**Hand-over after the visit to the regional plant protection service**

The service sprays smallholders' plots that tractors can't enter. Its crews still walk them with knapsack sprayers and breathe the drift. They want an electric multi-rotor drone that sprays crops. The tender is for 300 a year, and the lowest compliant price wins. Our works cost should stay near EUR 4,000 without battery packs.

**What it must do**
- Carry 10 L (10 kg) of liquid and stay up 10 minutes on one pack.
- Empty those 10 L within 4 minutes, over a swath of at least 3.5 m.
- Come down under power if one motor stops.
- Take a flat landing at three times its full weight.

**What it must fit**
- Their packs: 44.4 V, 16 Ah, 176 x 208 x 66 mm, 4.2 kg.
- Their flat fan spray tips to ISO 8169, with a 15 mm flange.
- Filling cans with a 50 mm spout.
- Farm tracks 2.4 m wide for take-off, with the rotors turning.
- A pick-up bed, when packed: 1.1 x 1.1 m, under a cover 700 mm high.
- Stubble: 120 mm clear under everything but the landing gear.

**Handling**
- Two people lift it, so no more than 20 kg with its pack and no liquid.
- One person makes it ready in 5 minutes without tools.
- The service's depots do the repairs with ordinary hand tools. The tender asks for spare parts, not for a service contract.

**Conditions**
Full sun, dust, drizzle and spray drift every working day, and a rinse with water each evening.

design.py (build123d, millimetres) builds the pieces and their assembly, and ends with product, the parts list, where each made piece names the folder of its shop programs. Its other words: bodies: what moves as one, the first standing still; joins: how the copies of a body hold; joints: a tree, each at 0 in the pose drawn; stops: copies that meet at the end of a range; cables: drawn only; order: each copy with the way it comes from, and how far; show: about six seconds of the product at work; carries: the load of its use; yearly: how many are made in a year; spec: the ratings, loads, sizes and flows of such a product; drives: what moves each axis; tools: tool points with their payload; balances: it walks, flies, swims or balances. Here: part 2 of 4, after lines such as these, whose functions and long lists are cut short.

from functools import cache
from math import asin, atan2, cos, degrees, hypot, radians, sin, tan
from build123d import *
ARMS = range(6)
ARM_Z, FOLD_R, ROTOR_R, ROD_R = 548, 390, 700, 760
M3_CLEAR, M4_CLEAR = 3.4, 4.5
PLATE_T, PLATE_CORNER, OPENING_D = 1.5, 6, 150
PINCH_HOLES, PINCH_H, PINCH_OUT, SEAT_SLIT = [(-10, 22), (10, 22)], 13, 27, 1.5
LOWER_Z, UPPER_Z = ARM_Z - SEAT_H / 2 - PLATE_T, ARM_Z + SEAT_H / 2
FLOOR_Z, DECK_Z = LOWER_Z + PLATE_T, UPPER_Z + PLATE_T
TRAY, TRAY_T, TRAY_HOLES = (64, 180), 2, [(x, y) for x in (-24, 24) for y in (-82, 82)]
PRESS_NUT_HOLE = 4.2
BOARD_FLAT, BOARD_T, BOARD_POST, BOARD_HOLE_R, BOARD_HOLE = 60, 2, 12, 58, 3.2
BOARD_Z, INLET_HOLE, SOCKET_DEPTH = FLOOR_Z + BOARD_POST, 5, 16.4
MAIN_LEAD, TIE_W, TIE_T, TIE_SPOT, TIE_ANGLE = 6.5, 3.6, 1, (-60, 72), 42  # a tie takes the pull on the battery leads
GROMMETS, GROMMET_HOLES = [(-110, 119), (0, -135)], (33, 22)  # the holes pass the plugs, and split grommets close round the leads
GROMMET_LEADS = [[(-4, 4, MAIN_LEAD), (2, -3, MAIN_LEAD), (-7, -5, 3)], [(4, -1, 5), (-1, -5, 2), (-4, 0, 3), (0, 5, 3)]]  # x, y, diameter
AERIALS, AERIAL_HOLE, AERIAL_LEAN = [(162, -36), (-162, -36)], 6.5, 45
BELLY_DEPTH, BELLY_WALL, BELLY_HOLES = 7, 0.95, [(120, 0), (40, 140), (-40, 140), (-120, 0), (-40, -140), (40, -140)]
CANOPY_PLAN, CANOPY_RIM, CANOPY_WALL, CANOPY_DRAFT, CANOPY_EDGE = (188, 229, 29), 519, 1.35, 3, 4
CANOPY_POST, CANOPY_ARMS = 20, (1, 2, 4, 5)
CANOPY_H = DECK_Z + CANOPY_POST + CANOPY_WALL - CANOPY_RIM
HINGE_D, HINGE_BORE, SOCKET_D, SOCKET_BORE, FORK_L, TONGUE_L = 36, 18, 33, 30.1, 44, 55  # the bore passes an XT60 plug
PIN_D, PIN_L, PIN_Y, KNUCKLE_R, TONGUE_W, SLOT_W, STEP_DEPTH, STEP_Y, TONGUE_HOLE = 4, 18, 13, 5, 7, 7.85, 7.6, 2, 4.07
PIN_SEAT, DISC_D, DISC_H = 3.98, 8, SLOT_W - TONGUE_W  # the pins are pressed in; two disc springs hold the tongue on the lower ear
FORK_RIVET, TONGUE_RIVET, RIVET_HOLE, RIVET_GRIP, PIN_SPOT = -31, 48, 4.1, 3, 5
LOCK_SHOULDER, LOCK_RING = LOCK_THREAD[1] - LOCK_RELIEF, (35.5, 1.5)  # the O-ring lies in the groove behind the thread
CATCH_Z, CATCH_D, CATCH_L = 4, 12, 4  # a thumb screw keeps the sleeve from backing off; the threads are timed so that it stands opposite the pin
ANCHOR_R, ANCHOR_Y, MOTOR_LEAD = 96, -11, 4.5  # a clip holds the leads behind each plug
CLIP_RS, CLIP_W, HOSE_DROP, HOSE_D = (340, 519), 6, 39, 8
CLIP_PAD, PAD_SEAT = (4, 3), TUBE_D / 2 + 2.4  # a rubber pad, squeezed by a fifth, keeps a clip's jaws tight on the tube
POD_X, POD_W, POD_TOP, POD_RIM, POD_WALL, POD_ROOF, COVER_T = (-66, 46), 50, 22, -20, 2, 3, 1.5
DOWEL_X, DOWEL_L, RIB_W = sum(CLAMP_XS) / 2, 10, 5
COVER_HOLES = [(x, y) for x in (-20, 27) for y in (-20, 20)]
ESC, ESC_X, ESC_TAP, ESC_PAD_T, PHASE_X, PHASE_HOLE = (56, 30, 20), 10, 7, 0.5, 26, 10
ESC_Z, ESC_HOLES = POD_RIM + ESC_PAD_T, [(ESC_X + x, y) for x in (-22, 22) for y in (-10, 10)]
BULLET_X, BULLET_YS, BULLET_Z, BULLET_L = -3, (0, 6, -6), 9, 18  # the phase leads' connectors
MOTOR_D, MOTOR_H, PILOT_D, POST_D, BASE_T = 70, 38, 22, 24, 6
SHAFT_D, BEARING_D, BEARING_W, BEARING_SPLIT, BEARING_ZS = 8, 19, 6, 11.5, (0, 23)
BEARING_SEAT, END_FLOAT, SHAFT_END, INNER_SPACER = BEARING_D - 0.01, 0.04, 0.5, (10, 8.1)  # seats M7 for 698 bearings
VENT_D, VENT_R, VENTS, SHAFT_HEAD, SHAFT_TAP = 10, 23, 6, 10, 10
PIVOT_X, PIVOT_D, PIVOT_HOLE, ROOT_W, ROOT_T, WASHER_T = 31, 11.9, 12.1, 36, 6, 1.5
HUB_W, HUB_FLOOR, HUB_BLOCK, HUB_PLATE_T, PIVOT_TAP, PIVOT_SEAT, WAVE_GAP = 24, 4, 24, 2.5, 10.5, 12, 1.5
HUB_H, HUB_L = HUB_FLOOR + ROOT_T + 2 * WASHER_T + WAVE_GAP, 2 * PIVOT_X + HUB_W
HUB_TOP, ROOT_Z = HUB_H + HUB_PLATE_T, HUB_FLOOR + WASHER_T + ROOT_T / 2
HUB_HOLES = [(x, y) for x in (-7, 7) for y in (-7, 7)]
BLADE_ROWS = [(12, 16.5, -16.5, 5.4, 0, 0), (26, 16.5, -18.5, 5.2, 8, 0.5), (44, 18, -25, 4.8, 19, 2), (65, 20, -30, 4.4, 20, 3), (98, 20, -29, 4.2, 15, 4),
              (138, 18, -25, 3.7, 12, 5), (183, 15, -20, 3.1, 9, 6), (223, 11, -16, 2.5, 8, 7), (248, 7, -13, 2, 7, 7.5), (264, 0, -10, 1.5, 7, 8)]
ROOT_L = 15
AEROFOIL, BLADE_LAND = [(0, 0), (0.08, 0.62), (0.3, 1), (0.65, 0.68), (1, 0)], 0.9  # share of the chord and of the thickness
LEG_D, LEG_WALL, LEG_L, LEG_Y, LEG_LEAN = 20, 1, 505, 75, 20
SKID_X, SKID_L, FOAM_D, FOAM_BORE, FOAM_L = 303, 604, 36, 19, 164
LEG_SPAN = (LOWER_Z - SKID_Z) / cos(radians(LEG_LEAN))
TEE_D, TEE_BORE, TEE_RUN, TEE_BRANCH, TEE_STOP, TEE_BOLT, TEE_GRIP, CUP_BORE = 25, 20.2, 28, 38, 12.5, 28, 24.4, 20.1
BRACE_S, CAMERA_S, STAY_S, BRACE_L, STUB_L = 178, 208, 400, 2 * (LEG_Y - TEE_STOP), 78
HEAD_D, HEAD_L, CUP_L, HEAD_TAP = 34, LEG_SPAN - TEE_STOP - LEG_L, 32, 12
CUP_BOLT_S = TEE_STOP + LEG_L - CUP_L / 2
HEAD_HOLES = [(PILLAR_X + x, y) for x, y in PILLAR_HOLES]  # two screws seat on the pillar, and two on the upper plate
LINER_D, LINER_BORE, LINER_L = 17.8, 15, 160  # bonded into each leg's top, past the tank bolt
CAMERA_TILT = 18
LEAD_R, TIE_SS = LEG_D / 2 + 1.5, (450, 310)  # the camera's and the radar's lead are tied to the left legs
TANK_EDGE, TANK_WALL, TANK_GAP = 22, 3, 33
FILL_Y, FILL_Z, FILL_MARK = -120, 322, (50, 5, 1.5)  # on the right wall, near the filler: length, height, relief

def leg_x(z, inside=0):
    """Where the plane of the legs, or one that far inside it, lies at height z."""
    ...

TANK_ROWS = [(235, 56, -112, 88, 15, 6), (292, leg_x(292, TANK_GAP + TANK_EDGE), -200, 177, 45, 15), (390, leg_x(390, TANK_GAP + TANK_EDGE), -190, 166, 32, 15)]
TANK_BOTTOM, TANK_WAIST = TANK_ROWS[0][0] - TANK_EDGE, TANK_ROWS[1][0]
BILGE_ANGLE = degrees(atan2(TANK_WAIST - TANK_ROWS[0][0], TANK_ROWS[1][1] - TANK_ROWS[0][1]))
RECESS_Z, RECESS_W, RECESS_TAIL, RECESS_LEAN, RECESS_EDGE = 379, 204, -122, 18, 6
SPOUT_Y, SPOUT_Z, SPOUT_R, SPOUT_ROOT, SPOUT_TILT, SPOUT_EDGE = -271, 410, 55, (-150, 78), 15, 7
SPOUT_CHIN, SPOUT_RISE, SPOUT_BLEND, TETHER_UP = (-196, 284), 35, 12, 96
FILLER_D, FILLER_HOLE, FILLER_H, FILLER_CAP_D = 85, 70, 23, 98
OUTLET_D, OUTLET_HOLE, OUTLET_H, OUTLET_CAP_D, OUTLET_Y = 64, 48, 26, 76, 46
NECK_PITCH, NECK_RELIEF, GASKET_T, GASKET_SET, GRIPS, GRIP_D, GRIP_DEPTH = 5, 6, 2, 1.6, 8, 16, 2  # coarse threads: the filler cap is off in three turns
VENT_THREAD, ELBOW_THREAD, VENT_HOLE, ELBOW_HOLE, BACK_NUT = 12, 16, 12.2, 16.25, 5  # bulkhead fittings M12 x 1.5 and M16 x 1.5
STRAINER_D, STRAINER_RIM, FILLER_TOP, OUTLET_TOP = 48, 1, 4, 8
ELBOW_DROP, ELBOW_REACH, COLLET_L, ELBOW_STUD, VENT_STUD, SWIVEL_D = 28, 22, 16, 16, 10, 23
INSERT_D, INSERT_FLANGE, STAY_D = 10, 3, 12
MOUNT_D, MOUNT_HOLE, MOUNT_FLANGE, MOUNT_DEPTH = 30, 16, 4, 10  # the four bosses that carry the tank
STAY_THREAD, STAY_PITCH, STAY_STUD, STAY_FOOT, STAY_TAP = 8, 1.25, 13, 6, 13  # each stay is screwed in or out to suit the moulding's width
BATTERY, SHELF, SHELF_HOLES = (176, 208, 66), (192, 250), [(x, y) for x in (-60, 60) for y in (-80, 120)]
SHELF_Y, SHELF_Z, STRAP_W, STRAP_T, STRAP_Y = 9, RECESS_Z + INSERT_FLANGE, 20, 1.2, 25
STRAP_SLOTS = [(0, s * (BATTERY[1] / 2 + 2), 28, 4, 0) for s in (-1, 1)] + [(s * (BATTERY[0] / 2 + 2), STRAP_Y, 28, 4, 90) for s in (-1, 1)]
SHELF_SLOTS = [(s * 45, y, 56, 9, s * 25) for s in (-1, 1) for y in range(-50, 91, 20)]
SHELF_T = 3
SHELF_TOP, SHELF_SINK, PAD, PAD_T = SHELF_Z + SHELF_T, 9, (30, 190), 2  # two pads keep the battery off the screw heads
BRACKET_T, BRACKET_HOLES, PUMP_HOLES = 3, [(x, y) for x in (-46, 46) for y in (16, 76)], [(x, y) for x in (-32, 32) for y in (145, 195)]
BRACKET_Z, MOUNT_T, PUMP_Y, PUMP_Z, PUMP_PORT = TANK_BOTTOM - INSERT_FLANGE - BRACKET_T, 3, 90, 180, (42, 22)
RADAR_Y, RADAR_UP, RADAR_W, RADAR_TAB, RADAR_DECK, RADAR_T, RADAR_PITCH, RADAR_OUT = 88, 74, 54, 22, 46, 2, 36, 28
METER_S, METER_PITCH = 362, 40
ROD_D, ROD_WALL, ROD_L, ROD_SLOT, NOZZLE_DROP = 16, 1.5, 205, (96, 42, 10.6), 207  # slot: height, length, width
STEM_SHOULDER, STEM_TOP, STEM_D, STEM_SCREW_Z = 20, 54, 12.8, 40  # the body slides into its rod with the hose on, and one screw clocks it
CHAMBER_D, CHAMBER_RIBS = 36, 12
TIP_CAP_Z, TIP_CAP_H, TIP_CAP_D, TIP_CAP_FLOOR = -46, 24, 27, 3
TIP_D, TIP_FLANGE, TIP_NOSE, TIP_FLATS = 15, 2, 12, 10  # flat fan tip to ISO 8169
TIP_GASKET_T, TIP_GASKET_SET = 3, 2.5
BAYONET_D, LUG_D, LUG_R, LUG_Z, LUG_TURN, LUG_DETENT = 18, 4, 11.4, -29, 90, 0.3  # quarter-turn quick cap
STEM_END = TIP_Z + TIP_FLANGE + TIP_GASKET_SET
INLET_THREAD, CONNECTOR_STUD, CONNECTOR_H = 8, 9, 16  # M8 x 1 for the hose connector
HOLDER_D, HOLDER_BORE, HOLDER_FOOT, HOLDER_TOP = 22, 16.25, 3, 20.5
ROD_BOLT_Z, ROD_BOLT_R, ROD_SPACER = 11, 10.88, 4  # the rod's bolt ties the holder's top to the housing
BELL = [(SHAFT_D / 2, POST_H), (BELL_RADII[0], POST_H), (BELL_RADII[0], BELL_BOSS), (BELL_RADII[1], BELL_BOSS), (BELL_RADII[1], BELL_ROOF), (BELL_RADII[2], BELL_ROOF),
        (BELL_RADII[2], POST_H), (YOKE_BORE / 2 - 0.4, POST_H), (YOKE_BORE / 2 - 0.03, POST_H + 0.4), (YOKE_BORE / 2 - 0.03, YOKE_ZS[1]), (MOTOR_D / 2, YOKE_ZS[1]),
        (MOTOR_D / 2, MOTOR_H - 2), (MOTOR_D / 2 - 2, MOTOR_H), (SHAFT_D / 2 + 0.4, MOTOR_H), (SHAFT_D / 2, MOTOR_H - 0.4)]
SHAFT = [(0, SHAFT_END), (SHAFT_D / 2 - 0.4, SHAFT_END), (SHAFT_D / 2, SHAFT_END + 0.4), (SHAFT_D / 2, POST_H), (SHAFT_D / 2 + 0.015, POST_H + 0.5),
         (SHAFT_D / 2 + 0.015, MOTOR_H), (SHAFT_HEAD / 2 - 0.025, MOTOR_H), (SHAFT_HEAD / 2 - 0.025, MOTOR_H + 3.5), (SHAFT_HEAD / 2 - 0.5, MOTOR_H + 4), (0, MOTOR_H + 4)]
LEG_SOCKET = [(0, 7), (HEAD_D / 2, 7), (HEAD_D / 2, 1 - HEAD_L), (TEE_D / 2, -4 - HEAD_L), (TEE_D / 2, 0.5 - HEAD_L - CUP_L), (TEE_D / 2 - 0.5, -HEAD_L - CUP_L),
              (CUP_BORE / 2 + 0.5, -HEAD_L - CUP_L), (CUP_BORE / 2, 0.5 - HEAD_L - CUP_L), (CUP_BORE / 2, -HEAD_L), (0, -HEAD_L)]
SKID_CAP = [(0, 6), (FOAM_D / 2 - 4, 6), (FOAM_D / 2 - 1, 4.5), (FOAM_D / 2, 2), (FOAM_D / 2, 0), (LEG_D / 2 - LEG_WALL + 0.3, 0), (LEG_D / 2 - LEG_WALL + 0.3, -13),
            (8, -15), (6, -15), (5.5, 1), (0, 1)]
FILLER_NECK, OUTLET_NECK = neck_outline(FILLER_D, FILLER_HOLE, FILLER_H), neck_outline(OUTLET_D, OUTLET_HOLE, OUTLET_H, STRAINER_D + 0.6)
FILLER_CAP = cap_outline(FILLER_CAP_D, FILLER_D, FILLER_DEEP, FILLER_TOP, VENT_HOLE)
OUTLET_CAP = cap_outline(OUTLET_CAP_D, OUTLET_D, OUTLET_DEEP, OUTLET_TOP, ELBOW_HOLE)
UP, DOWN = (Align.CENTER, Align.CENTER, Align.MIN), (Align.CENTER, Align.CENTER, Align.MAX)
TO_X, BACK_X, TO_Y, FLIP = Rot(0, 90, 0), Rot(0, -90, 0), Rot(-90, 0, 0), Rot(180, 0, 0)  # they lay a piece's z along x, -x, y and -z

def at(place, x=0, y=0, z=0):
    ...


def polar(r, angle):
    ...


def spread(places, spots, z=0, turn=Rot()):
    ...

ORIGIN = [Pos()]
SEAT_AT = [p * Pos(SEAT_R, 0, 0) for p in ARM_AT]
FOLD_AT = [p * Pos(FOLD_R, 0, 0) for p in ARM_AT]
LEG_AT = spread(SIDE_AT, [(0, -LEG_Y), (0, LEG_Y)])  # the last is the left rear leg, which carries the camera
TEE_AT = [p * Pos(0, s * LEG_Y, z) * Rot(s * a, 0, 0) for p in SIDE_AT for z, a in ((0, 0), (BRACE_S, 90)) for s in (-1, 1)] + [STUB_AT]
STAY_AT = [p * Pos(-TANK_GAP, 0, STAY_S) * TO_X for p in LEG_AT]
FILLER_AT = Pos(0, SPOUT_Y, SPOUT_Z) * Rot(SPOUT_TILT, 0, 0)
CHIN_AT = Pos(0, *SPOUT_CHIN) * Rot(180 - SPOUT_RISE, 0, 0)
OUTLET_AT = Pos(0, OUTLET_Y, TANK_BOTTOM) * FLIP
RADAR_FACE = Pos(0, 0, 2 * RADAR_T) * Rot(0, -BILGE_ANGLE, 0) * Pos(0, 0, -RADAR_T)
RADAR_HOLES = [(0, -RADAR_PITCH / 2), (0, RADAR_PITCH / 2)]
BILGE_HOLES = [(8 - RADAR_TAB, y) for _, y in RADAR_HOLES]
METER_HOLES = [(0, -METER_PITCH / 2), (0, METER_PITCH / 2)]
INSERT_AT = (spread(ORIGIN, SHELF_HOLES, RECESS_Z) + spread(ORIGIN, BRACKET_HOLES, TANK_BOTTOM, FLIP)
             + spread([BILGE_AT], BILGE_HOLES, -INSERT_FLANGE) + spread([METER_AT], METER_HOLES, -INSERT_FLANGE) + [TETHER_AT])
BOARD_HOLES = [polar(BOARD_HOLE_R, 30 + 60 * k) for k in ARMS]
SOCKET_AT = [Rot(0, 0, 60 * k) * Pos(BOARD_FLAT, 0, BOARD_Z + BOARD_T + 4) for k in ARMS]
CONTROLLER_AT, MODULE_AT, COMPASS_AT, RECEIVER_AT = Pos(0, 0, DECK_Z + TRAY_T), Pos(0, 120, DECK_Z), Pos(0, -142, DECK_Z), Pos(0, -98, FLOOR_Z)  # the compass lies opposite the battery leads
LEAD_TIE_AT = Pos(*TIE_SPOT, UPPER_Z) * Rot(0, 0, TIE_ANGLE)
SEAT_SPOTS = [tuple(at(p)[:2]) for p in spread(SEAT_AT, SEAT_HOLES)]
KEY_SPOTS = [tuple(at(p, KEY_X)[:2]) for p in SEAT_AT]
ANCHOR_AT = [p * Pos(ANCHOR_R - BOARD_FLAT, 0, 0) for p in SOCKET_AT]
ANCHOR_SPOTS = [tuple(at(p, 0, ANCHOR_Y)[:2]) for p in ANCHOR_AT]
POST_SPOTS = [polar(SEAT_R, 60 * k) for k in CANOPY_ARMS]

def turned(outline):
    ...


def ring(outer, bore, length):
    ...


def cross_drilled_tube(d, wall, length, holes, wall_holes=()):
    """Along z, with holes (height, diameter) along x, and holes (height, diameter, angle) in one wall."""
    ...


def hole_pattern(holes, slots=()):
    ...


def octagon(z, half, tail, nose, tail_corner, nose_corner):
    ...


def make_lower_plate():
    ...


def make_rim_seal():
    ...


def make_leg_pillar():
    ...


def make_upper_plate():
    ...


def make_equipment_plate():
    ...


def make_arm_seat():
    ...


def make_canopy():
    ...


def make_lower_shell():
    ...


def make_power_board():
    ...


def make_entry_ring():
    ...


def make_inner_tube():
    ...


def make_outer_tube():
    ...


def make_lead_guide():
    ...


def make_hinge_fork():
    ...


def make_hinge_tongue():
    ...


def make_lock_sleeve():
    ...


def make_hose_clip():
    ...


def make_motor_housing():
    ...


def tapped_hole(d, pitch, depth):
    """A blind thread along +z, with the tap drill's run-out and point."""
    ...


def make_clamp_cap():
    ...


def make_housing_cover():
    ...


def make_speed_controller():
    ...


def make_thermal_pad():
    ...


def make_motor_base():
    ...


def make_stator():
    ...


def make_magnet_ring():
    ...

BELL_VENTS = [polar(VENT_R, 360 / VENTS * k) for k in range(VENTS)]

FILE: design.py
def make_motor_bell():
    with BuildPart() as p:
        add(turned(BELL))
        extrude(hole_pattern([(3, HUB_HOLES), (VENT_D, BELL_VENTS)]), MOTOR_H, mode=Mode.SUBTRACT)
    return p.part


def make_motor_shaft():
    with BuildPart() as p:
        add(turned(SHAFT))
        with Locations((0, 0, SHAFT_END)):
            add(tapped_hole(5, 0.8, SHAFT_TAP), mode=Mode.SUBTRACT)
    return p.part


def make_bearing_spacer():
    return ring(*INNER_SPACER, BEARING_ZS[1] - BEARING_W)


PIVOTS = [(PIVOT_X, 0), (-PIVOT_X, 0)]


def make_propeller_hub():
    with BuildPart() as p:
        with BuildSketch():
            SlotOverall(HUB_L, HUB_W)
        extrude(amount=HUB_FLOOR)
        Box(HUB_BLOCK, HUB_W, HUB_H, align=UP)  # its corners stop the folded blades
        with Locations(*PIVOTS):  # the posts reach through the plate, which shares a blade's pull of 2.5 kN
            Cylinder(PIVOT_D / 2, HUB_TOP, align=UP)
        with Locations(*spread(ORIGIN, PIVOTS, HUB_TOP, FLIP)):
            add(tapped_hole(4, 0.7, PIVOT_TAP), mode=Mode.SUBTRACT)
        extrude(hole_pattern([(M3_CLEAR, HUB_HOLES), (SHAFT_HEAD, [(0, 0)])]), HUB_H, mode=Mode.SUBTRACT)
        Cone(SHAFT_HEAD / 2 + 0.3, SHAFT_HEAD / 2 - 0.7, 1, align=UP, mode=Mode.SUBTRACT)
    return p.part


def make_hub_plate(reamed=True):
    with BuildPart() as p:
        with BuildSketch():
            SlotOverall(HUB_L, HUB_W)
        extrude(amount=HUB_PLATE_T)
        extrude(hole_pattern([(M3_CLEAR, HUB_HOLES), (SHAFT_HEAD, [(0, 0)])] + [(PIVOT_SEAT, PIVOTS)] * reamed), HUB_PLATE_T, mode=Mode.SUBTRACT)
    return p.part


def blade_section(x, lead, trail, thick, angle, rise):
    camber = min(angle / 20, 0.3)  # the root is symmetric, the blade nearly flat underneath
    with BuildSketch(Plane.YZ.offset(x)) as s:
        with BuildLine():
            skins = []
            for side in (1, -1):
                ys = [lead + (trail - lead) * c for c, _ in AEROFOIL]
                skins.append([(y, rise + y * tan(radians(angle)) + side * BLADE_LAND / 2 + (camber + side / 2) * (thick - BLADE_LAND) * t) for y, (_, t) in zip(ys, AEROFOIL)])
                add(Edge.make_spline([Vector(v) for v in skins[-1]], parameters=[c ** 0.7 for c, _ in AEROFOIL]))
            Line(skins[0][0], skins[1][0])
            Line(skins[0][-1], skins[1][-1])
        make_face()
    return s.sketch


@cache
def make_blade_ccw():
    with BuildPart() as p:
        loft([blade_section(*row) for row in BLADE_ROWS])
        with BuildSketch():
            Circle(ROOT_W / 2)
            Rectangle(ROOT_L, ROOT_W, align=(Align.MIN, Align.CENTER))
            Circle(PIVOT_HOLE / 2, mode=Mode.SUBTRACT)
        extrude(amount=ROOT_T / 2, both=True)
    return p.part


def make_blade_cw():
    with BuildPart() as p:
        add(make_blade_ccw())
        mirror(about=Plane.XZ, mode=Mode.REPLACE)
    return p.part


# ---------------------------------------------------------------- landing frames

LEG_HOLES = [(s - TEE_STOP, d) for s, d in ((TEE_BOLT, M3_CLEAR), (BRACE_S, M3_CLEAR), (STAY_S, M4_CLEAR), (CUP_BOLT_S, M4_CLEAR))]
LINER_HOLES = [(s - LEG_L + LINER_L, d) for s, d in LEG_HOLES[2:]]
CAMERA_LEG_HOLES = LEG_HOLES + [(CAMERA_S - TEE_STOP, M3_CLEAR)]
STUB_HOLES = LEG_HOLES[:1]
BRACE_HOLES = STUB_HOLES + [(BRACE_L - TEE_BOLT + TEE_STOP, M3_CLEAR)]
SKID_HOLES = [(SKID_L / 2 + y, M3_CLEAR) for y in (-LEG_Y, LEG_Y)]


def make_leg():
    return cross_drilled_tube(LEG_D, LEG_WALL, LEG_L, LEG_HOLES)


def make_camera_leg():
    return cross_drilled_tube(LEG_D, LEG_WALL, LEG_L, CAMERA_LEG_HOLES)


def make_leg_liner():
    return cross_drilled_tube(LINER_D, (LINER_D - LINER_BORE) / 2, LINER_L, LINER_HOLES)


def make_brace():
    return cross_drilled_tube(LEG_D, LEG_WALL, BRACE_L, BRACE_HOLES)


def make_camera_stub():
    return cross_drilled_tube(LEG_D, LEG_WALL, STUB_L, STUB_HOLES)


def make_skid():
    return cross_drilled_tube(LEG_D, LEG_WALL, SKID_L, SKID_HOLES)


def make_skid_sleeve():
    return ring(FOAM_D, FOAM_BORE, FOAM_L)


def make_skid_cap():
    return turned(SKID_CAP)


def make_tee():
    with BuildPart() as p:
        Cylinder(TEE_D / 2 + 0.5, TEE_RUN, rotation=(90, 0, 0))
        Cylinder(TEE_D / 2, TEE_BRANCH, align=UP)
        Cylinder(TEE_BORE / 2, TEE_RUN, rotation=(90, 0, 0), mode=Mode.SUBTRACT)  # both bores take 20 mm tube
        with Locations((0, 0, TEE_STOP)):
            Cylinder(TEE_BORE / 2, TEE_BRANCH, align=UP, mode=Mode.SUBTRACT)
        chamfer(p.edges().filter_by(GeomType.CIRCLE).filter_by(lambda e: abs(e.radius - TEE_BORE / 2) < 0.01 and abs(e.arc_center.Z - TEE_STOP) > 1), 0.5)
        with Locations(TO_X, Pos(0, 0, TEE_BOLT) * TO_X):
            Cylinder(M3_CLEAR / 2, TEE_D + 2, mode=Mode.SUBTRACT)
            with Locations(*[turn * Pos(0, 0, TEE_GRIP / 2) for turn in (Rot(), FLIP)]):  # flat seats for head and nut
                Cone(4, 4.3, 1, align=UP, mode=Mode.SUBTRACT)
    return p.part


def make_leg_socket():
    face = Rot(0, LEG_LEAN, 0)
    with BuildPart() as p:
        add(turned(LEG_SOCKET))
        split(bisect_by=Plane(face), keep=Keep.BOTTOM)
        with Locations(*spread([face], HEAD_HOLES, turn=FLIP)):
            add(tapped_hole(4, 0.7, HEAD_TAP), mode=Mode.SUBTRACT)
        with Locations(Pos(0, 0, CUP_BOLT_S - LEG_SPAN) * TO_X):
            Cylinder(M4_CLEAR / 2, HEAD_D, mode=Mode.SUBTRACT)
    return p.part


# From the tank's wall. The stays stand square to wall and leg, where level ones would need slanted bosses
STAY_TOP, STAY_END, STAY_NECK = TANK_GAP - 8.5, STAY_FOOT - STAY_STUD, STAY_THREAD / 2 - 0.8
STAY = [(0, STAY_END), (STAY_NECK, STAY_END), (STAY_THREAD / 2, STAY_END + 0.8), (STAY_THREAD / 2, STAY_FOOT - 2), (STAY_NECK, STAY_FOOT - 2), (STAY_NECK, STAY_FOOT),
        (STAY_D / 2, STAY_FOOT), (STAY_D / 2, STAY_TOP), (0, STAY_TOP)]


def make_tank_stay():
    with BuildPart() as p:
        add(turned(STAY))
        with Locations(Pos(0, 0, STAY_TOP) * FLIP):
            add(tapped_hole(4, 0.7, STAY_TAP), mode=Mode.SUBTRACT)
        with Locations(Pos(0, 0, TANK_GAP) * TO_X):
            Cylinder(LEG_D / 2, LEG_D, mode=Mode.SUBTRACT)
    return p.part


# ---------------------------------------------------------------- tank

def spout_plan(z, inset=0):
    shrink = inset + (z - TANK_WAIST) * tan(radians(2))
    tip, root, span = SPOUT_R - shrink, SPOUT_ROOT[1] - shrink, SPOUT_ROOT[0] - SPOUT_Y
    nx, ny = polar(1, -degrees(asin((root - tip) / span)))
    with BuildSketch(Plane.XY.offset(z)) as s:
        with BuildLine():
            a, b = (tip * nx, SPOUT_Y + tip * ny), (root * nx, SPOUT_ROOT[0] + root * ny)
            Polyline(a, b, (-b[0], b[1]), (-a[0], a[1]))
            ThreePointArc((-a[0], a[1]), (0, SPOUT_Y - tip), a)
        make_face()
    return s.sketch


def spout_body(inset):
    with BuildPart() as p:
        loft([spout_plan(z, inset) for z in (200, 480)], ruled=True)
        for face in (FILLER_AT, FILLER_AT * Pos(0, 50, 0) * Rot(-60, 0, 0), CHIN_AT):
            split(bisect_by=Plane(face).offset(-inset), keep=Keep.BOTTOM)
        fillet(p.edges().filter_by(lambda e: e.center().Y < SPOUT_ROOT[0] - 20), SPOUT_EDGE - inset)
    return p.part


def recess_body(grow):
    with BuildPart() as p:
        with BuildSketch(Plane.XY.offset(RECESS_Z + RECESS_EDGE)), Locations((0, RECESS_TAIL + RECESS_EDGE)):
            Rectangle(RECESS_W - 2 * RECESS_EDGE, 400, align=(Align.CENTER, Align.MIN))
        with BuildSketch(Plane.XY.offset(RECESS_Z + RECESS_EDGE + 50)), Locations((0, RECESS_TAIL + RECESS_EDGE - 50 * tan(radians(RECESS_LEAN)))):
            Rectangle(RECESS_W - 2 * RECESS_EDGE + 100 * tan(radians(RECESS_LEAN)), 450, align=(Align.CENTER, Align.MIN))
        loft(ruled=True)
        offset(amount=RECESS_EDGE + grow, kind=Kind.ARC)
    return p.part


@cache
def tank_body(inset=0):
    with BuildPart() as p:
        loft([octagon(*row) for row in TANK_ROWS], ruled=True)
        offset(amount=TANK_EDGE - inset, kind=Kind.ARC)
        add(spout_body(inset))
        fillet(p.edges(Select.NEW), SPOUT_BLEND + inset)
        add(recess_body(inset), mode=Mode.SUBTRACT)
        fillet(p.edges(Select.NEW), RECESS_EDGE - inset)
    return p.part


def tank_skin():
    """With the fill mark, a wedge that draws from the mould's upper half."""
    length, high, relief = FILL_MARK
    top, foot = [(leg_x(z, TANK_GAP), z) for z in (FILL_Z, FILL_Z - high)]
    with BuildPart() as p:
        add(tank_body())
        with BuildSketch(Plane.XZ.offset(-FILL_Y)):
            Polygon(foot, (top[0] + relief, FILL_Z), (top[0] - relief, FILL_Z), align=None)
        extrude(amount=length / 2, both=True)
    return p.part


def make_tank():
    with BuildPart() as p:
        add(tank_skin())
        add(tank_body(TANK_WALL), mode=Mode.SUBTRACT)
        for places, d in (([FILLER_AT], FILLER_HOLE), ([OUTLET_AT], OUTLET_HOLE), (STAY_AT, MOUNT_HOLE), (INSERT_AT, INSERT_D)):
            with Locations(*places):
                Cylinder(d / 2, 3 * TANK_WALL, mode=Mode.SUBTRACT)
    return p.part


def make_filler_neck():
    return turned(FILLER_NECK)


def make_outlet_neck():
    return turned(OUTLET_NECK)


def fluted_cap(outline, d):
    with BuildPart() as p:
        add(turned(outline))
        with PolarLocations((d + GRIP_D) / 2 - GRIP_DEPTH, GRIPS):
            Cylinder(GRIP_D / 2, d, mode=Mode.SUBTRACT)
    return p.part


def make_filler_cap():
    return fluted_cap(FILLER_CAP, FILLER_CAP_D)


def make_outlet_cap():
    return fluted_cap(OUTLET_CAP, OUTLET_CAP_D)


def make_filler_gasket():
    return ring(FILLER_D + 0.6, FILLER_HOLE - 6, GASKET_T)


def make_outlet_gasket():
    return ring(OUTLET_D + 0.6, OUTLET_HOLE - 6, GASKET_T)


def make_elbow_gasket():
    return ring(22, ELBOW_THREAD, GASKET_T)


def make_battery_plate():
    with BuildPart() as p:
        with BuildSketch(), Locations((0, SHELF_Y)):
            RectangleRounded(*SHELF, 12)
        extrude(amount=SHELF_T)
        extrude(hole_pattern([], SHELF_SLOTS + STRAP_SLOTS), SHELF_T, mode=Mode.SUBTRACT)
        with Locations(*spread(ORIGIN, SHELF_HOLES, SHELF_T)):
            CounterSinkHole(M4_CLEAR / 2, SHELF_SINK / 2, counter_sink_angle=90)  # for ISO 10642 M4
    return p.part


def make_battery_pad():
    with BuildPart() as p:
        with BuildSketch():
            RectangleRounded(*PAD, 5)
        extrude(amount=PAD_T)
    return p.part


def make_pump_bracket():
    right = [(54, -2), (54, 86), (40, 120), (40, 203)]
    with BuildPart() as p:
        with BuildSketch() as s:
            Polygon(*right, *[(-x, y) for x, y in reversed(right)], align=None)
            fillet(s.vertices(), 8)
        extrude(amount=BRACKET_T)
        extrude(hole_pattern([(M4_CLEAR, BRACKET_HOLES + PUMP_HOLES), (OUTLET_CAP_D + 5, [(0, OUTLET_Y)])], [(0, 145, 90, 40, 90)]), BRACKET_T, mode=Mode.SUBTRACT)
    return p.part


def make_pump_mount():
    return ring(12, M4_CLEAR, MOUNT_T)


def make_radar_bracket():
    with BuildPart() as p:
        Box(RADAR_TAB, RADAR_W, RADAR_T, align=(Align.MAX, Align.CENTER, Align.MIN))
        revolve(p.faces().sort_by(Axis.X)[-1], Axis((0, 0, 2 * RADAR_T), (0, -1, 0)), BILGE_ANGLE)
        with Locations(RADAR_FACE):
            Box(RADAR_DECK, RADAR_W, RADAR_T, align=(Align.MIN, Align.CENTER, Align.MAX))
        with Locations(*spread(ORIGIN, BILGE_HOLES), *spread([RADAR_FACE * Pos(RADAR_OUT, 0, 0)], RADAR_HOLES)):
            Cylinder(M4_CLEAR / 2, 3 * RADAR_T, mode=Mode.SUBTRACT)
    return p.part


# ---------------------------------------------------------------- nozzles

HOLDER_HOLES, HOLDER_WINDOWS = [[(x + ROTOR_R - ROD_R, y) for x, y in spots[2:]] for spots in (COVER_HOLES, ESC_HOLES)]
HOLDER_Z, ROD_TOP = POD_RIM - COVER_T - HOLDER_FOOT, ROD_L + STEM_SHOULDER - NOZZLE_DROP
ROD_HOLES, ROD_KEYS = [(ROD_L - ROD_TOP + ROD_BOLT_Z, M3_CLEAR)], [(STEM_SCREW_Z - STEM_SHOULDER, M3_CLEAR, 180)]


def holder_moulding():
    with BuildPart() as p:
        with BuildSketch(Plane.XY.offset(HOLDER_Z)) as s:
            Polygon((-39, -25), (-26, -25), (12, -10), (12, 10), (-26, 25), (-39, 25), align=None)
            fillet(s.vertices(), 5)
        extrude(amount=HOLDER_FOOT)
        with Locations((0, 0, HOLDER_Z + HOLDER_FOOT)):
            Cone(HOLDER_D / 2 + 0.3, HOLDER_D / 2 - 0.3, HOLDER_TOP - HOLDER_Z - HOLDER_FOOT, align=UP)
        fillet(p.edges().sort_by(Axis.Z)[-1], 1.5)
        extrude(hole_pattern([(M3_CLEAR, HOLDER_HOLES), (7, HOLDER_WINDOWS)]), HOLDER_Z, mode=Mode.SUBTRACT)
    return p.part


def make_rod_holder():
    with BuildPart() as p:
        add(holder_moulding())
        with Locations((0, 0, ROD_TOP)):
            Cylinder(HOLDER_BORE / 2, ROD_L, align=DOWN, mode=Mode.SUBTRACT)
        with Locations(Pos(0, 0, ROD_BOLT_Z) * TO_X):
            Cylinder(M3_CLEAR / 2, 2 * HOLDER_D, mode=Mode.SUBTRACT)
    return p.part


def make_drop_rod():
    with BuildPart() as p:
        add(cross_drilled_tube(ROD_D, ROD_WALL, ROD_L, ROD_HOLES, ROD_KEYS))
        with BuildSketch(Plane.YZ), Locations((0, ROD_SLOT[0])):  # the hose enters here
            SlotOverall(*ROD_SLOT[1:], rotation=90)
        extrude(amount=ROD_D, mode=Mode.SUBTRACT)
    return p.part


def make_nozzle_body():
    """A bought unit. The diaphragm and spring under its side cap are left undrawn"""
    with BuildPart() as p:
        add(turned([(0, STEM_END), (BAYONET_D / 2 - 0.5, STEM_END), (BAYONET_D / 2, STEM_END + 0.5), (BAYONET_D / 2, -20), (7, -18), (7, STEM_SHOULDER - 4),
                    (ROD_D / 2, STEM_SHOULDER - 2), (ROD_D / 2, STEM_SHOULDER), (STEM_D / 2, STEM_SHOULDER), (STEM_D / 2, STEM_TOP - 0.7), (STEM_D / 2 - 0.5, STEM_TOP), (0, STEM_TOP)]))
        with Locations(TO_X):
            add(turned([(0, 4), (5, 4), (14, 6), (15, 8), (15, 13), (CHAMBER_D / 2 - 1, 14), (CHAMBER_D / 2 - 1, 26), (14, 29), (8, 30), (8, 42), (7, 43), (0, 43)]))
            with Locations((0, 0, 20)), PolarLocations(CHAMBER_D / 2 - 1, CHAMBER_RIBS):
                Box(2, 3, 10)
        with Locations(Pos(0, 0, LUG_Z) * TO_Y):
            Cylinder(LUG_D / 2, 2 * LUG_R)
        with Locations((0, 0, STEM_TOP)):
            Cylinder(INLET_THREAD / 2, CONNECTOR_STUD + 2, align=DOWN, mode=Mode.SUBTRACT)
        with Locations((2.5, 0, -4)):
            Cylinder(2, STEM_TOP - CONNECTOR_STUD + 4, align=UP, mode=Mode.SUBTRACT)
        Cylinder(4, -STEM_END, align=DOWN, mode=Mode.SUBTRACT)
        with Locations(Pos(-1, 0, STEM_SCREW_Z) * BACK_X):
            Cylinder(1.5, STEM_D, align=UP, mode=Mode.SUBTRACT)
    return p.part


def make_nozzle_cap():
    """A bought quick cap, locked: each lug has come down its groove, under a ramp and along its track into a pocket."""
    lug, reach, half = LUG_Z - TIP_CAP_Z, LUG_R + 0.4, LUG_D / 2 + 0.1
    track_top = lug + LUG_D / 2 - LUG_DETENT
    with BuildPart() as p:
        Cone(TIP_CAP_D / 2 - 1, TIP_CAP_D / 2, TIP_CAP_H, align=UP)
        for angle, span in ((0, 38), (45, 31), (90, 38), (135, 31)):  # wings and ribs
            with BuildSketch(Plane.XY.offset(TIP_CAP_H)):
                SlotOverall(span, 4, rotation=angle)
            extrude(amount=2 - TIP_CAP_H, taper=1.5)
        seat, ledge = TIP_D / 2 + 0.25, TIP_CAP_FLOOR + TIP_FLANGE
        add(turned([(0, TIP_CAP_FLOOR), (seat, TIP_CAP_FLOOR), (seat, ledge), (BAYONET_D / 2 + 0.2, ledge), (BAYONET_D / 2 + 0.2, TIP_CAP_H), (0, TIP_CAP_H)]), mode=Mode.SUBTRACT)
        with BuildSketch():  # takes the flats of an ISO 8169 tip, so that the fan lies across the flight path
            Circle(TIP_NOSE / 2 + 0.25)
            Rectangle(TIP_D, TIP_FLATS + 0.2, mode=Mode.INTERSECT)
        extrude(amount=TIP_CAP_FLOOR, mode=Mode.SUBTRACT)
        for locked in (90, 270):
            entry = Plane.YZ.rotated((0, 0, locked + LUG_TURN))
            with BuildSketch(Plane.XZ.rotated((0, 0, locked))), Locations((0, track_top)):
                Rectangle(reach, LUG_D + 0.4, align=(Align.MIN, Align.MAX))
            revolve(axis=Axis.Z, revolution_arc=LUG_TURN, mode=Mode.SUBTRACT)
            with BuildSketch(entry):
                low = track_top - LUG_D - 0.4
                Polygon((-5, low), (half + 0.3, low), (half + 0.3, TIP_CAP_H), (-half - 0.3, TIP_CAP_H), (-half - 0.3, track_top + 0.9), (-5, track_top), align=None)
            with BuildSketch(Plane.YZ.rotated((0, 0, locked))), Locations((0, lug + LUG_D / 2)):
                SlotOverall(LUG_D + 0.8, 2 * half, rotation=90, align=(Align.MAX, Align.CENTER))
            extrude(amount=reach + 0.1, mode=Mode.SUBTRACT)
    return p.part


def make_tip_gasket():
    return ring(BAYONET_D - 0.5, 9, TIP_GASKET_T)


# ---------------------------------------------------------------- bought parts

SCREW_HEADS = {("cap", 3): (5.5, 3, 2.5), ("cap", 4): (7, 4, 3), ("button", 3): (5.7, 1.65, 2), ("button", 4): (7.6, 2.2, 2.5), ("button", 5): (9.5, 2.75, 3), ("sunk", 4): (8.96, 2.48, 2.5)}


@cache
def make_screw(kind, d, length):
    across, high, key = SCREW_HEADS[kind, d]
    r, top = across / 2, 0 if kind == "sunk" else high
    head = {"cap": [(d / 2, 0), (r, 0), (r, 0.9 * high), (0.9 * r, high)], "button": [(d / 2, 0), (r, 0), (r, 0.15 * high), (0.8 * r, 0.6 * high), (0.45 * r, high)],
            "sunk": [(d / 2, -high), (r, 0)]}[kind]
    with BuildPart() as p:
        add(turned([(0, -length), (0.38 * d, -length), (d / 2, 0.12 * d - length), *head, (0, top)]))
        with BuildSketch(Plane.XY.offset(top)):
            RegularPolygon(key / 2, 6, major_radius=False)
        extrude(amount=-0.55 * high, mode=Mode.SUBTRACT)
    return p.part


@cache
def make_hexagon(flats, bore, length, collar=0, stud=0):
    """A nut, a lock nut with its collar, or a spacer, with or without a stud."""
    with BuildPart() as p:
        with BuildSketch():
            RegularPolygon(flats / 2, 6, major_radius=False)
        extrude(amount=length)
        if collar:
            Cylinder(0.47 * flats, length + collar, align=UP)
        if stud:
            Cylinder(bore / 2, stud, align=DOWN)
        with Locations((0, 0, length + collar)):
            Cylinder(bore / 2, length / 2 if stud else length + collar, align=DOWN, mode=Mode.SUBTRACT)
    return p.part


def make_o_ring(bore, cord):
    with BuildPart() as p:
        Torus((bore + cord) / 2, cord / 2)
    return p.part


def make_case(width, length, high, corner=4):
    with BuildPart() as p:
        with BuildSketch():
            RectangleRounded(width, length, corner)
        extrude(amount=high)
        chamfer(p.edges().group_by(Axis.Z)[-1], 1.5)
    return p.part


CONTROLLER, CONTROLLER_PORTS = (48, 72, 15), (-25, -15, -5, 5, 15, 25)


def make_flight_controller():
    with BuildPart() as p:
        add(make_case(*CONTROLLER))
        with Locations(*[(s * CONTROLLER[0] / 2, y, 7) for s in (-1, 1) for y in CONTROLLER_PORTS], (0, -CONTROLLER[1] / 2, 7)):  # keyed plugs
            Box(8, 8, 5)
    return p.part


def make_socket(width=16, high=8, length=16):
    """A keyed two-pole socket with its mouth at x = 0."""
    with BuildPart() as p:
        Box(length, width, high, align=(Align.MAX, Align.CENTER, Align.CENTER))
        extrude(plug_key(width, high), -7, mode=Mode.SUBTRACT)
    return p.part


def plug_key(width, high):
    with BuildSketch(Plane.YZ) as s:
        Rectangle(width - 2, high - 2)
        chamfer(s.vertices().group_by(Axis.X)[0], 2)
    return s.sketch


def make_plug(width=16, high=8, length=12):
    with BuildPart() as p:
        Box(length, width, high, align=(Align.MIN, Align.CENTER, Align.CENTER))
        chamfer(p.edges().filter_by(Axis.X), 0.8)
        extrude(plug_key(width + 0.04, high + 0.04), -7)
    return p.part


def make_aerial():
    with BuildPart() as p:
        add(turned([(0, 9), (3, 9), (3, 0), (6, 0), (6, -20), (0, -20)]))
        with Locations((0, 0, -20)):
            Sphere(7.5)
        with Locations(Pos(0, 0, -20) * Rot(0, 180 - AERIAL_LEAN, 0)):
            add(turned([(0, 0), (5.5, 0), (6.5, 12), (6.5, 70), (4, 140), (2.5, 203), (1.5, 205), (0, 205)]))
    return p.part

def make_battery():
    with BuildPart() as p:
        Box(*BATTERY, align=UP)
        fillet(p.edges().filter_by(Axis.Z), 8)
        fillet(p.edges().group_by(Axis.Z)[-1], 3)
    return p.part


def make_strap(span, clear):
    """A loop round the battery and its plate, lying that far clear of top and bottom."""
    high = BATTERY[2] + PAD_T + SHELF_T + 2 * clear
    with BuildPart() as p:
        with BuildSketch(Plane.XZ):
            RectangleRounded(span + 2 * STRAP_T, high + 2 * STRAP_T, 1.5)
            Rectangle(span, high, mode=Mode.SUBTRACT)
        extrude(amount=STRAP_W / 2, both=True)
    return p.part


PUMP_ROTOR = [(0, 40), (4, 40), (4, 72), (21, 72), (21, 110), (4, 110), (4, 119), (0, 119)]
PUMP_FOOT = BRACKET_Z - MOUNT_T - 3


def make_pump():
    with BuildPart() as p:
        with BuildSketch(Plane.XZ):
            RectangleRounded(50, 44, 8)
        extrude(amount=-42)
        with Locations(TO_Y):
            add(turned([(0, 42), (21, 42), (21, 64), (26, 66), (26, 119), (22, 123), (0, 123)]))
            with GridLocations(36, 30, 2, 2):  # the head's screws
                Cylinder(3, 2, align=DOWN)
        with Locations(*spread([Pos(0, -PUMP_Y, PUMP_FOOT - PUMP_Z)], [(0, y) for _, y in PUMP_HOLES[:2]])):
            Box(76, 14, 3, align=UP)
            Box(24, 14, 6, align=DOWN)
        extrude(Pos(0, -PUMP_Y, 0) * hole_pattern([(M4_CLEAR, PUMP_HOLES)]), 30, mode=Mode.SUBTRACT)
        with Locations(Pos(0, PUMP_PORT[1], 0) * TO_X):  # push-in ports for 12 mm hose
            Cylinder(9, 2 * PUMP_PORT[0])
            Cylinder(4, 2 * PUMP_PORT[0], mode=Mode.SUBTRACT)
        with Locations(TO_Y):
            add(turned([(0, 39.9), (4.03, 39.9), (4.03, 46), (13, 46), (13, 58), (4.03, 58), (4.03, 71), (21.5, 71), (21.5, 111), (4.03, 111), (4.03, 119.1), (0, 119.1)]), mode=Mode.SUBTRACT)
    return p.part


def make_pump_rotor():
    with BuildPart() as p:
        add(turned(PUMP_ROTOR))
        with Locations((1, 0, 52)):  # the eccentric that works the diaphragm
            Cylinder(11, 7)
    return p.part


def make_strainer():
    with BuildPart() as p:
        add(turned([(0, -24), (17, -24), (20, 0), (STRAINER_D / 2, 0), (STRAINER_D / 2, STRAINER_RIM), (19.3, STRAINER_RIM), (16.3, -23.2), (0, -23.2)]))
        with Locations((0, 0, -12)), PolarLocations(18, 18):  # the mesh is drawn as slots
            Box(8, 2.5, 18, mode=Mode.SUBTRACT)
    return p.part


def push_in(hose, length):
    """One port of a push-in fitting along +z, with its release collet."""
    r = hose / 2
    return turned([(0, 0), (r + 2, 0), (r + 2, length - 16), (r + 3.5, length - 14), (r + 3.5, length - 4), (r + 1, length - 4), (r + 1, length - 2), (r + 3, length - 2), (r + 3, length), (0, length)])


def make_fitting(ports, hub=0):
    """ports: turn, hose and length of each."""
    with BuildPart() as p:
        if hub:
            Box(hub, hub, hub)
            fillet(p.edges(), 1)
        for turn, hose, length in ports:
            with Locations(turn):
                add(push_in(hose, length))
        for turn, hose, length in ports:
            with Locations(turn):
                add(turned([(0, -2), (hose / 2 - 1.2, -2), (hose / 2 - 1.2, length - 12), (hose / 2, length - 12), (hose / 2, length), (0, length)]), mode=Mode.SUBTRACT)
    return p.part


def make_elbow_stud():
    with BuildPart() as p:
        add(make_hexagon(22, 9, 7))
        add(turned([(4.5, -ELBOW_STUD), (ELBOW_THREAD / 2, -ELBOW_STUD), (ELBOW_THREAD / 2, 7), (7, 7), (7, 17), (4.5, 17)]))
    return p.part


def make_outlet_elbow():
    """It swivels on its stud, and so points at the hose wherever the cap comes tight."""
    with BuildPart() as p:
        add(turned([(7.03, 7.05), (10.5, 7.05), (10.5, ELBOW_DROP + 9), (7, ELBOW_DROP + 12), (0, ELBOW_DROP + 12), (0, 17.05), (7.03, 17.05)]))
        with Locations(Pos(0, 0, ELBOW_DROP) * BACK_X):
            Cylinder(8, ELBOW_REACH + 8, align=UP)
            Cylinder(4, ELBOW_REACH + 8, align=UP, mode=Mode.SUBTRACT)
        Cylinder(4.5, ELBOW_DROP + 5, align=UP, mode=Mode.SUBTRACT)
    return p.part


def make_collet():
    return turned([(8, 0), (11, 0), (12, 1), (12, COLLET_L - 4), (9, COLLET_L), (6, COLLET_L), (6, 8), (8, 8)])


VALVE_DROP = 56


def make_bleed_valve():
    with BuildPart() as p:
        add(make_fitting([(TO_X, HOSE_D, 21), (BACK_X, HOSE_D, 21)], 20))
        add(turned([(0, -9), (7, -9), (7, -20), (4, -22), (4, -36), (6.5, -38), (6.5, -66), (4, -68), (3.5, -78), (0, -78)]))
        Cylinder(2, 78, align=DOWN, mode=Mode.SUBTRACT)
        with Locations(Pos(0, 0, -VALVE_DROP) * TO_X):
            Cylinder(4.03, 14, mode=Mode.SUBTRACT)
    return p.part


def make_bleed_lever():
    with BuildPart() as p:
        with Locations(TO_X):
            add(turned([(0, -10), (5, -10), (5, -6.55), (4, -6.55), (4, 6.55), (5, 6.55), (5, 8), (0, 8)]))
        with Locations((-12, 0, 0)):
            Box(5, 22, 4)
        Cylinder(2, 10, rotation=(90, 0, 0), mode=Mode.SUBTRACT)
    return p.part


def make_flow_meter():
    with BuildPart() as p:
        add(make_case(36, 28, 26))
        with BuildSketch():
            SlotCenterToCenter(METER_PITCH, 12, rotation=90)
        extrude(amount=3)
        extrude(hole_pattern([(M4_CLEAR, METER_HOLES)]), 3, mode=Mode.SUBTRACT)
        with Locations(Pos(0, 0, 13) * TO_X):
            Cylinder(9, 70)
            Cylinder(4, 70, mode=Mode.SUBTRACT)
    return p.part


def make_radar():
    with BuildPart() as p:
        add(make_case(44, RADAR_W, 12))
        extrude(hole_pattern([(4, RADAR_HOLES)]), 9, mode=Mode.SUBTRACT)
    return p.part


def make_camera():
    """From the middle of its clamp for 20 mm tube; the lens and the two lamps look to -y."""
    case = Pos(68, 0, 13) * Rot(90 + CAMERA_TILT, 0, 0)
    with BuildPart() as p:
        with Locations(case * Pos(0, 0, -12)):
            add(make_case(112, 46, 26, 7))
        with Locations(case * Pos(-38, -30, 0)):  # the lead's gland
            Box(16, 20, 14)
        Cylinder(13, 14, rotation=(90, 0, 0))
        with Locations((10, 0, 3)):
            Box(14, 12, 14)
        Cylinder(LEG_D / 2, 40, rotation=(90, 0, 0), mode=Mode.SUBTRACT)
        with Locations(case * Pos(0, 0, 14)):
            with GridLocations(80, 0, 2, 1):
                Cone(5, 11, 5, align=DOWN, mode=Mode.SUBTRACT)
            Cylinder(5, 2, align=DOWN, mode=Mode.SUBTRACT)
    return p.part


def make_spray_tip():
    with BuildPart() as p:
        add(turned([(3, TIP_FLANGE), (TIP_D / 2, TIP_FLANGE), (TIP_D / 2, 0), (TIP_NOSE / 2, 0), (TIP_NOSE / 2, -5), (3, -7), (0.6, -7), (0.6, -4), (3, -1)]))
        with GridLocations(0, TIP_FLATS + TIP_D, 1, 2):
            Box(TIP_D, TIP_D, TIP_D, align=DOWN, mode=Mode.SUBTRACT)
        with Locations((0, 0, -7)):
            Box(TIP_D, 1.4, 3, mode=Mode.SUBTRACT)
    return p.part


def make_tank_insert():
    return turned([(2, INSERT_FLANGE), (9, INSERT_FLANGE), (9, 0), (INSERT_D / 2 - 0.1, 0), (INSERT_D / 2 - 0.1, -10), (0, -10), (0, -8), (2, -8)])


def make_tank_boss():
    r, shank = STAY_THREAD / 2, MOUNT_HOLE / 2 - 0.1
    return turned([(r, MOUNT_FLANGE), (shank + 2, MOUNT_FLANGE), (MOUNT_D / 2, 2), (MOUNT_D / 2, 0), (shank, 0), (shank, -MOUNT_DEPTH - 3), (0, -MOUNT_DEPTH - 3),
                   (0, -MOUNT_DEPTH), (r, -MOUNT_DEPTH)])


def make_grommet(i):
    r = GROMMET_HOLES[i] / 2
    with BuildPart() as p:
        add(turned([(0, -2), (r + 1.5, -2), (r + 1.5, 0), (r, 0), (r, PLATE_T), (r + 1.5, PLATE_T), (r + 1.5, PLATE_T + 2), (0, PLATE_T + 2)]))
        extrude(hole_pattern([(d, [(x, y)]) for x, y, d in GROMMET_LEADS[i]]), PLATE_T + 2, both=True, mode=Mode.SUBTRACT)
    return p.part


def make_lead_clip():
    """A P-clip round a motor's leads, from their middle."""
    foot = BOARD_Z - at(ANCHOR_AT[0])[2]
    with BuildPart() as p:
        with BuildSketch(Plane.YZ):
            Circle(MOTOR_LEAD + 1.2)
            with Locations((0, foot)):
                Rectangle(4 - ANCHOR_Y, BOARD_T, align=(Align.MAX, Align.MIN))
            Circle(MOTOR_LEAD, mode=Mode.SUBTRACT)
        extrude(amount=4.5, both=True)
        extrude(hole_pattern([(M3_CLEAR, [(0, ANCHOR_Y)])]), foot, mode=Mode.SUBTRACT)
    return p.part


def make_dowel(length):
    return turned([(0, 0), (PIN_D / 2 - 0.3, 0), (PIN_D / 2, 0.6), (PIN_D / 2, length - 0.6), (PIN_D / 2 - 0.3, length), (0, length)])


def make_rivet():
    """A closed-end blind rivet, drawn as a solid one"""
    with BuildPart() as p:
        with BuildSketch(Plane.XZ):
            with BuildLine():
                ThreePointArc((0, 2.4), (2.1, 1.76), (3.5, 0))
                Polyline((3.5, 0), (2, 0), (2, -RIVET_GRIP), (3.5, -RIVET_GRIP))
                ThreePointArc((3.5, -RIVET_GRIP), (2.1, -RIVET_GRIP - 1.76), (0, -RIVET_GRIP - 2.4))
                Line((0, -RIVET_GRIP - 2.4), (0, 2.4))
            make_face()
        revolve(axis=Axis.Z)
    return p.part


def make_thumb_screw():
    r = CATCH_D / 2
    return turned([(0, 0), (1.1, 0), (1.5, 0.4), (1.5, CATCH_L), (r, CATCH_L), (r, CATCH_L + 2.2), (r - 0.3, CATCH_L + 2.5), (0, CATCH_L + 2.5)])  # without its knurl


def make_lead_bush():
    r, long = PHASE_HOLE / 2, POD_ROOF + BASE_T
    return turned([(r - 1, -1), (r + 1.5, -1), (r + 1.5, 0), (r + 0.2, 0), (r + 0.2, long - 0.6), (r - 0.4, long), (r - 1, long)])


def make_stub_plug():
    r = LEG_D / 2 - LEG_WALL + 0.3
    return turned([(0, 2), (r, 2), (LEG_D / 2, 1), (LEG_D / 2, 0), (r, 0), (r, -9), (r - 1, -10), (r - 2, -10), (r - 2, 0), (0, 0)])


def make_tether_eye(outer=12, bore=4.3):
    with BuildPart() as p:
        add(ring(outer, bore, 1))
        with Locations((0, outer / 2 + 4, 0)):
            Box(7, 10, 6, align=UP)
        fillet(p.edges().filter_by(Axis.Y).group_by(Axis.Z)[-1], 3)
    return p.part


def make_hose_connector():
    with BuildPart() as p:
        add(turned([(2, -CONNECTOR_STUD), (INLET_THREAD / 2, -CONNECTOR_STUD), (INLET_THREAD / 2, 5), (5.5, 5), (5.5, CONNECTOR_H), (2, CONNECTOR_H)]))
        add(make_hexagon(10, 4, 4))
    return p.part


def make_rod_grommet():
    _, length, width = ROD_SLOT
    with BuildPart() as p:
        for lip, inner, outer in ((0.4, ROD_D - 2 * ROD_WALL, ROD_D + 1), (2.4, ROD_D, ROD_D + 1.6)):
            with BuildPart():
                with BuildSketch(Plane.YZ):
                    SlotOverall(length + lip, width + lip, rotation=90)
                    SlotOverall(length - 2, width - 2, rotation=90, mode=Mode.SUBTRACT)
                extrude(amount=ROD_D)
                with Locations((0, 0, -length)):
                    add(ring(outer, inner, 2 * length), mode=Mode.INTERSECT)
    return p.part


def make_clip_pad():
    with BuildPart() as p:
        Box(CLIP_W, *CLIP_PAD, align=UP)
    return p.part


def make_leg_tie():
    """Round a leg and a 3 mm lead that lies on it toward +x."""
    with BuildPart() as p:
        with BuildSketch():
            for grow, mode in ((TIE_T, Mode.ADD), (0, Mode.SUBTRACT)):
                big, small = LEG_D / 2 + grow, 1.5 + grow
                nx, ny = polar(1, 90 - degrees(asin((big - small) / LEAD_R)))
                with BuildLine():
                    a, b = (big * nx, big * ny), (LEAD_R + small * nx, small * ny)
                    Line(a, b)
                    ThreePointArc(b, (LEAD_R + small, 0), (b[0], -b[1]))
                    Line((b[0], -b[1]), (a[0], -a[1]))
                    ThreePointArc((a[0], -a[1]), (-big, 0), a)
                make_face(mode=mode)
        extrude(amount=TIE_W / 2, both=True)
    return p.part


def make_lead_tie():
    """Through two holes of the upper plate and round both battery leads, from the plate's underside."""
    with BuildPart() as p:
        with BuildSketch(Plane.XZ), Locations((0, (PLATE_T - MAIN_LEAD) / 2)):
            RectangleRounded(2 * MAIN_LEAD + 2 * TIE_T, MAIN_LEAD + PLATE_T + 2 * TIE_T, 1.5)
            Rectangle(2 * MAIN_LEAD, MAIN_LEAD + PLATE_T, mode=Mode.SUBTRACT)
        extrude(amount=TIE_W / 2, both=True)
    return p.part


def make_vent():
    """Air comes in through four ports in the head. The umbrella that shuts it against liquid is left undrawn"""
    with BuildPart() as p:
        add(turned([(0, 7), (8, 7), (9.5, 6), (9.5, 1.2), (7.5, 1.2), (7.5, 0), (VENT_THREAD / 2, 0), (VENT_THREAD / 2, -VENT_STUD), (3.5, -VENT_STUD), (3.5, 5.5), (0, 5.5)]))
        with Locations(Pos(0, 0, 3.6) * TO_X, Pos(0, 0, 3.6) * TO_Y):
            Cylinder(1.5, 20, mode=Mode.SUBTRACT)
    return p.part


def make_compass():
    return turned([(0, 0), (27, 0), (27, 9), (22, 14), (0, 14)])


# ---------------------------------------------------------------- assembly

RIVET_AT = [p * Pos(x, 0, 0) * side * Pos(0, 0, SOCKET_D / 2) for p in FOLD_AT for x in (FORK_RIVET, TONGUE_RIVET) for side in (Rot(), FLIP)]
TEE_BOLT_AT = [p * Pos(0, 0, z) * TO_X for p in TEE_AT for z in (0, TEE_BOLT)]
CUP_BOLT_AT = [p * Pos(0, 0, CUP_BOLT_S) * TO_X for p in LEG_AT]
FLATS, CCW, CW = Rot(0, 0, 90), ARMS[::2], ARMS[1::2]

if __name__ == "__main__":
    seat, entry_ring, inner_tube, outer_tube = make_arm_seat(), make_entry_ring(), make_inner_tube(), make_outer_tube()
    fork, tongue, sleeve, clip = make_hinge_fork(), make_hinge_tongue(), make_lock_sleeve(), make_hose_clip()
    housing, clamp_cap, cover, controller = make_motor_housing(), make_clamp_cap(), make_housing_cover(), make_speed_controller()
    base, stator, magnet_ring, bell, shaft = make_motor_base(), make_stator(), make_magnet_ring(), make_motor_bell(), make_motor_shaft()
    hub, hub_plate, blade_ccw, blade_cw = make_propeller_hub(), make_hub_plate(), make_blade_ccw(), make_blade_cw()
    leg, brace, skid, foam, skid_cap, tee = make_leg(), make_brace(), make_skid(), make_skid_sleeve(), make_skid_cap(), make_tee()
    leg_socket, stay, insert, boss, mount, aerial = make_leg_socket(), make_tank_stay(), make_tank_insert(), make_tank_boss(), make_pump_mount(), make_aerial()
    holder, rod, nozzle, nozzle_cap, tip, tip_gasket = make_rod_holder(), make_drop_rod(), make_nozzle_body(), make_nozzle_cap(), make_spray_tip(), make_tip_gasket()
    pillar, liner, guide, lead_clip, rivet, thumb_screw = make_leg_pillar(), make_leg_liner(), make_lead_guide(), make_lead_clip(), make_rivet(), make_thumb_screw()
    socket, plug, o_ring, union = make_socket(), make_plug(), make_o_ring(*LOCK_RING), make_fitting([(TO_X, HOSE_D, 21), (BACK_X, HOSE_D, 21)])
    pin, dowel, disc_springs, thermal_pad = make_dowel(PIN_L), make_dowel(DOWEL_L), ring(DISC_D, 4.2, DISC_H), make_thermal_pad()
    bullet = turned([(0, 0), (1.8, 0), (2.5, 2), (2.5, BULLET_L - 2), (1.8, BULLET_L), (0, BULLET_L)])
    inner_ring, outer_ring = ring(BEARING_SPLIT, SHAFT_D, BEARING_W), ring(BEARING_D, BEARING_SPLIT + 0.5, BEARING_W)
    blade_washer, shaft_washer = ring(24, 12, WASHER_T), ring(10, 5.3, 1)
    pad, lead_bush = make_battery_pad(), make_lead_bush()
    pivot_washer, wave_spring, canopy_washer, clip_pad = ring(16, 4.3, 1), ring(18, 13, WAVE_GAP), ring(7, 3.2, 0.5), make_clip_pad()
    bearing_spacer, rod_spacer, rod_grommet, connector = make_bearing_spacer(), ring(6, 3.2, ROD_SPACER), make_rod_grommet(), make_hose_connector()
    press_nut = turned([(1.5, -0.9), (PRESS_NUT_HOLE / 2, -0.9), (PRESS_NUT_HOLE / 2, 0), (3.15, 0), (3.15, 1.5), (1.5, 1.5)])
    nut_m3, nut_m4, leg_tie = make_hexagon(5.5, 3, 2.4, 1.6), make_hexagon(7, 4, 3.2, 1.8), make_leg_tie()
    assembly = Compound(children=[
        Pos(0, 0, LOWER_Z) * make_lower_plate(),  # Lower plate-1
        Pos(0, 0, FLOOR_Z) * make_rim_seal(),  # Rim seal-1
        Pos(0, 0, UPPER_Z) * make_upper_plate(),  # Upper plate-1
        Pos(0, 0, DECK_Z) * make_equipment_plate(),  # Equipment plate-1
        Pos(0, 0, LOWER_Z) * make_lower_shell(),  # Lower shell-1
        Pos(0, 0, CANOPY_RIM) * make_canopy(),  # Canopy-1
        Pos(0, 0, BOARD_Z) * make_power_board(),  # Power board-1
        *[p * seat for p in SEAT_AT],  # Arm seat
        *[p * make_screw("cap", 3, 6) for p in spread(ORIGIN, SEAT_SPOTS, LOWER_Z, FLIP) + spread(ORIGIN, SEAT_SPOTS, DECK_Z)],  # Seat screw
        *[p * make_screw("cap", 4, 12) for p in spread(SEAT_AT, PINCH_HOLES, PINCH_H / 2)],  # Pinch screw
        *[p * make_screw("cap", 4, 12) for p in spread(ORIGIN, KEY_SPOTS, UPPER_Z)],  # Locating screw
        *[p * make_hexagon(5.5, 3, BOARD_POST) for p in spread(ORIGIN, BOARD_HOLES + ANCHOR_SPOTS, FLOOR_Z)],  # Board spacer
        *[p * make_screw("cap", 3, 6) for p in spread(ORIGIN, BOARD_HOLES + ANCHOR_SPOTS, LOWER_Z, FLIP) + spread(ORIGIN, BOARD_HOLES + ANCHOR_SPOTS, BOARD_Z + BOARD_T)],  # Board screw
        *[p * lead_clip for p in ANCHOR_AT],  # Lead clip
        *[p * make_screw("button", 3, 8) for p in spread(ORIGIN, BELLY_HOLES, LOWER_Z - BELLY_WALL, FLIP)],  # Shell screw
        *[p * nut_m3 for p in spread(ORIGIN, BELLY_HOLES, FLOOR_Z)],  # Shell nut
        *[p * press_nut for p in spread(ORIGIN, TRAY_HOLES, UPPER_Z, FLIP)],  # Press nut
        *[p * make_screw("cap", 3, 6) for p in spread(ORIGIN, TRAY_HOLES, DECK_Z + TRAY_T)],  # Equipment screw
        *[p * make_hexagon(5.5, 3, CANOPY_POST, stud=8) for p in spread(ORIGIN, POST_SPOTS, DECK_Z)],  # Canopy post
        *[p * canopy_washer for p in spread(ORIGIN, POST_SPOTS, CANOPY_RIM + CANOPY_H)],  # Canopy washer
        *[p * make_screw("button", 3, 8) for p in spread(ORIGIN, POST_SPOTS, CANOPY_RIM + CANOPY_H + 0.5)],  # Canopy screw
        Pos(*GROMMETS[0], LOWER_Z) * make_grommet(0),  # Main grommet-1
        Pos(*GROMMETS[1], LOWER_Z) * make_grommet(1),  # Grommet-1
        *[Pos(x, y, LOWER_Z) * Rot(0, 0, 180 * (x < 0)) * aerial for x, y in AERIALS],  # Aerial
        *[p * make_hexagon(10, 6, 3) for p in spread(ORIGIN, AERIALS, FLOOR_Z)],  # Aerial nut
        LEAD_TIE_AT * make_lead_tie(),  # Lead tie-1
        CONTROLLER_AT * make_flight_controller(),  # Flight controller-1
        MODULE_AT * make_case(52, 34, 14),  # Power module-1
        COMPASS_AT * make_compass(),  # Satellite antenna-1
        RECEIVER_AT * make_case(50, 30, 13),  # Radio receiver-1
        *[p * socket for p in SOCKET_AT],  # Motor socket
        *[p * plug for p in SOCKET_AT],  # Motor plug
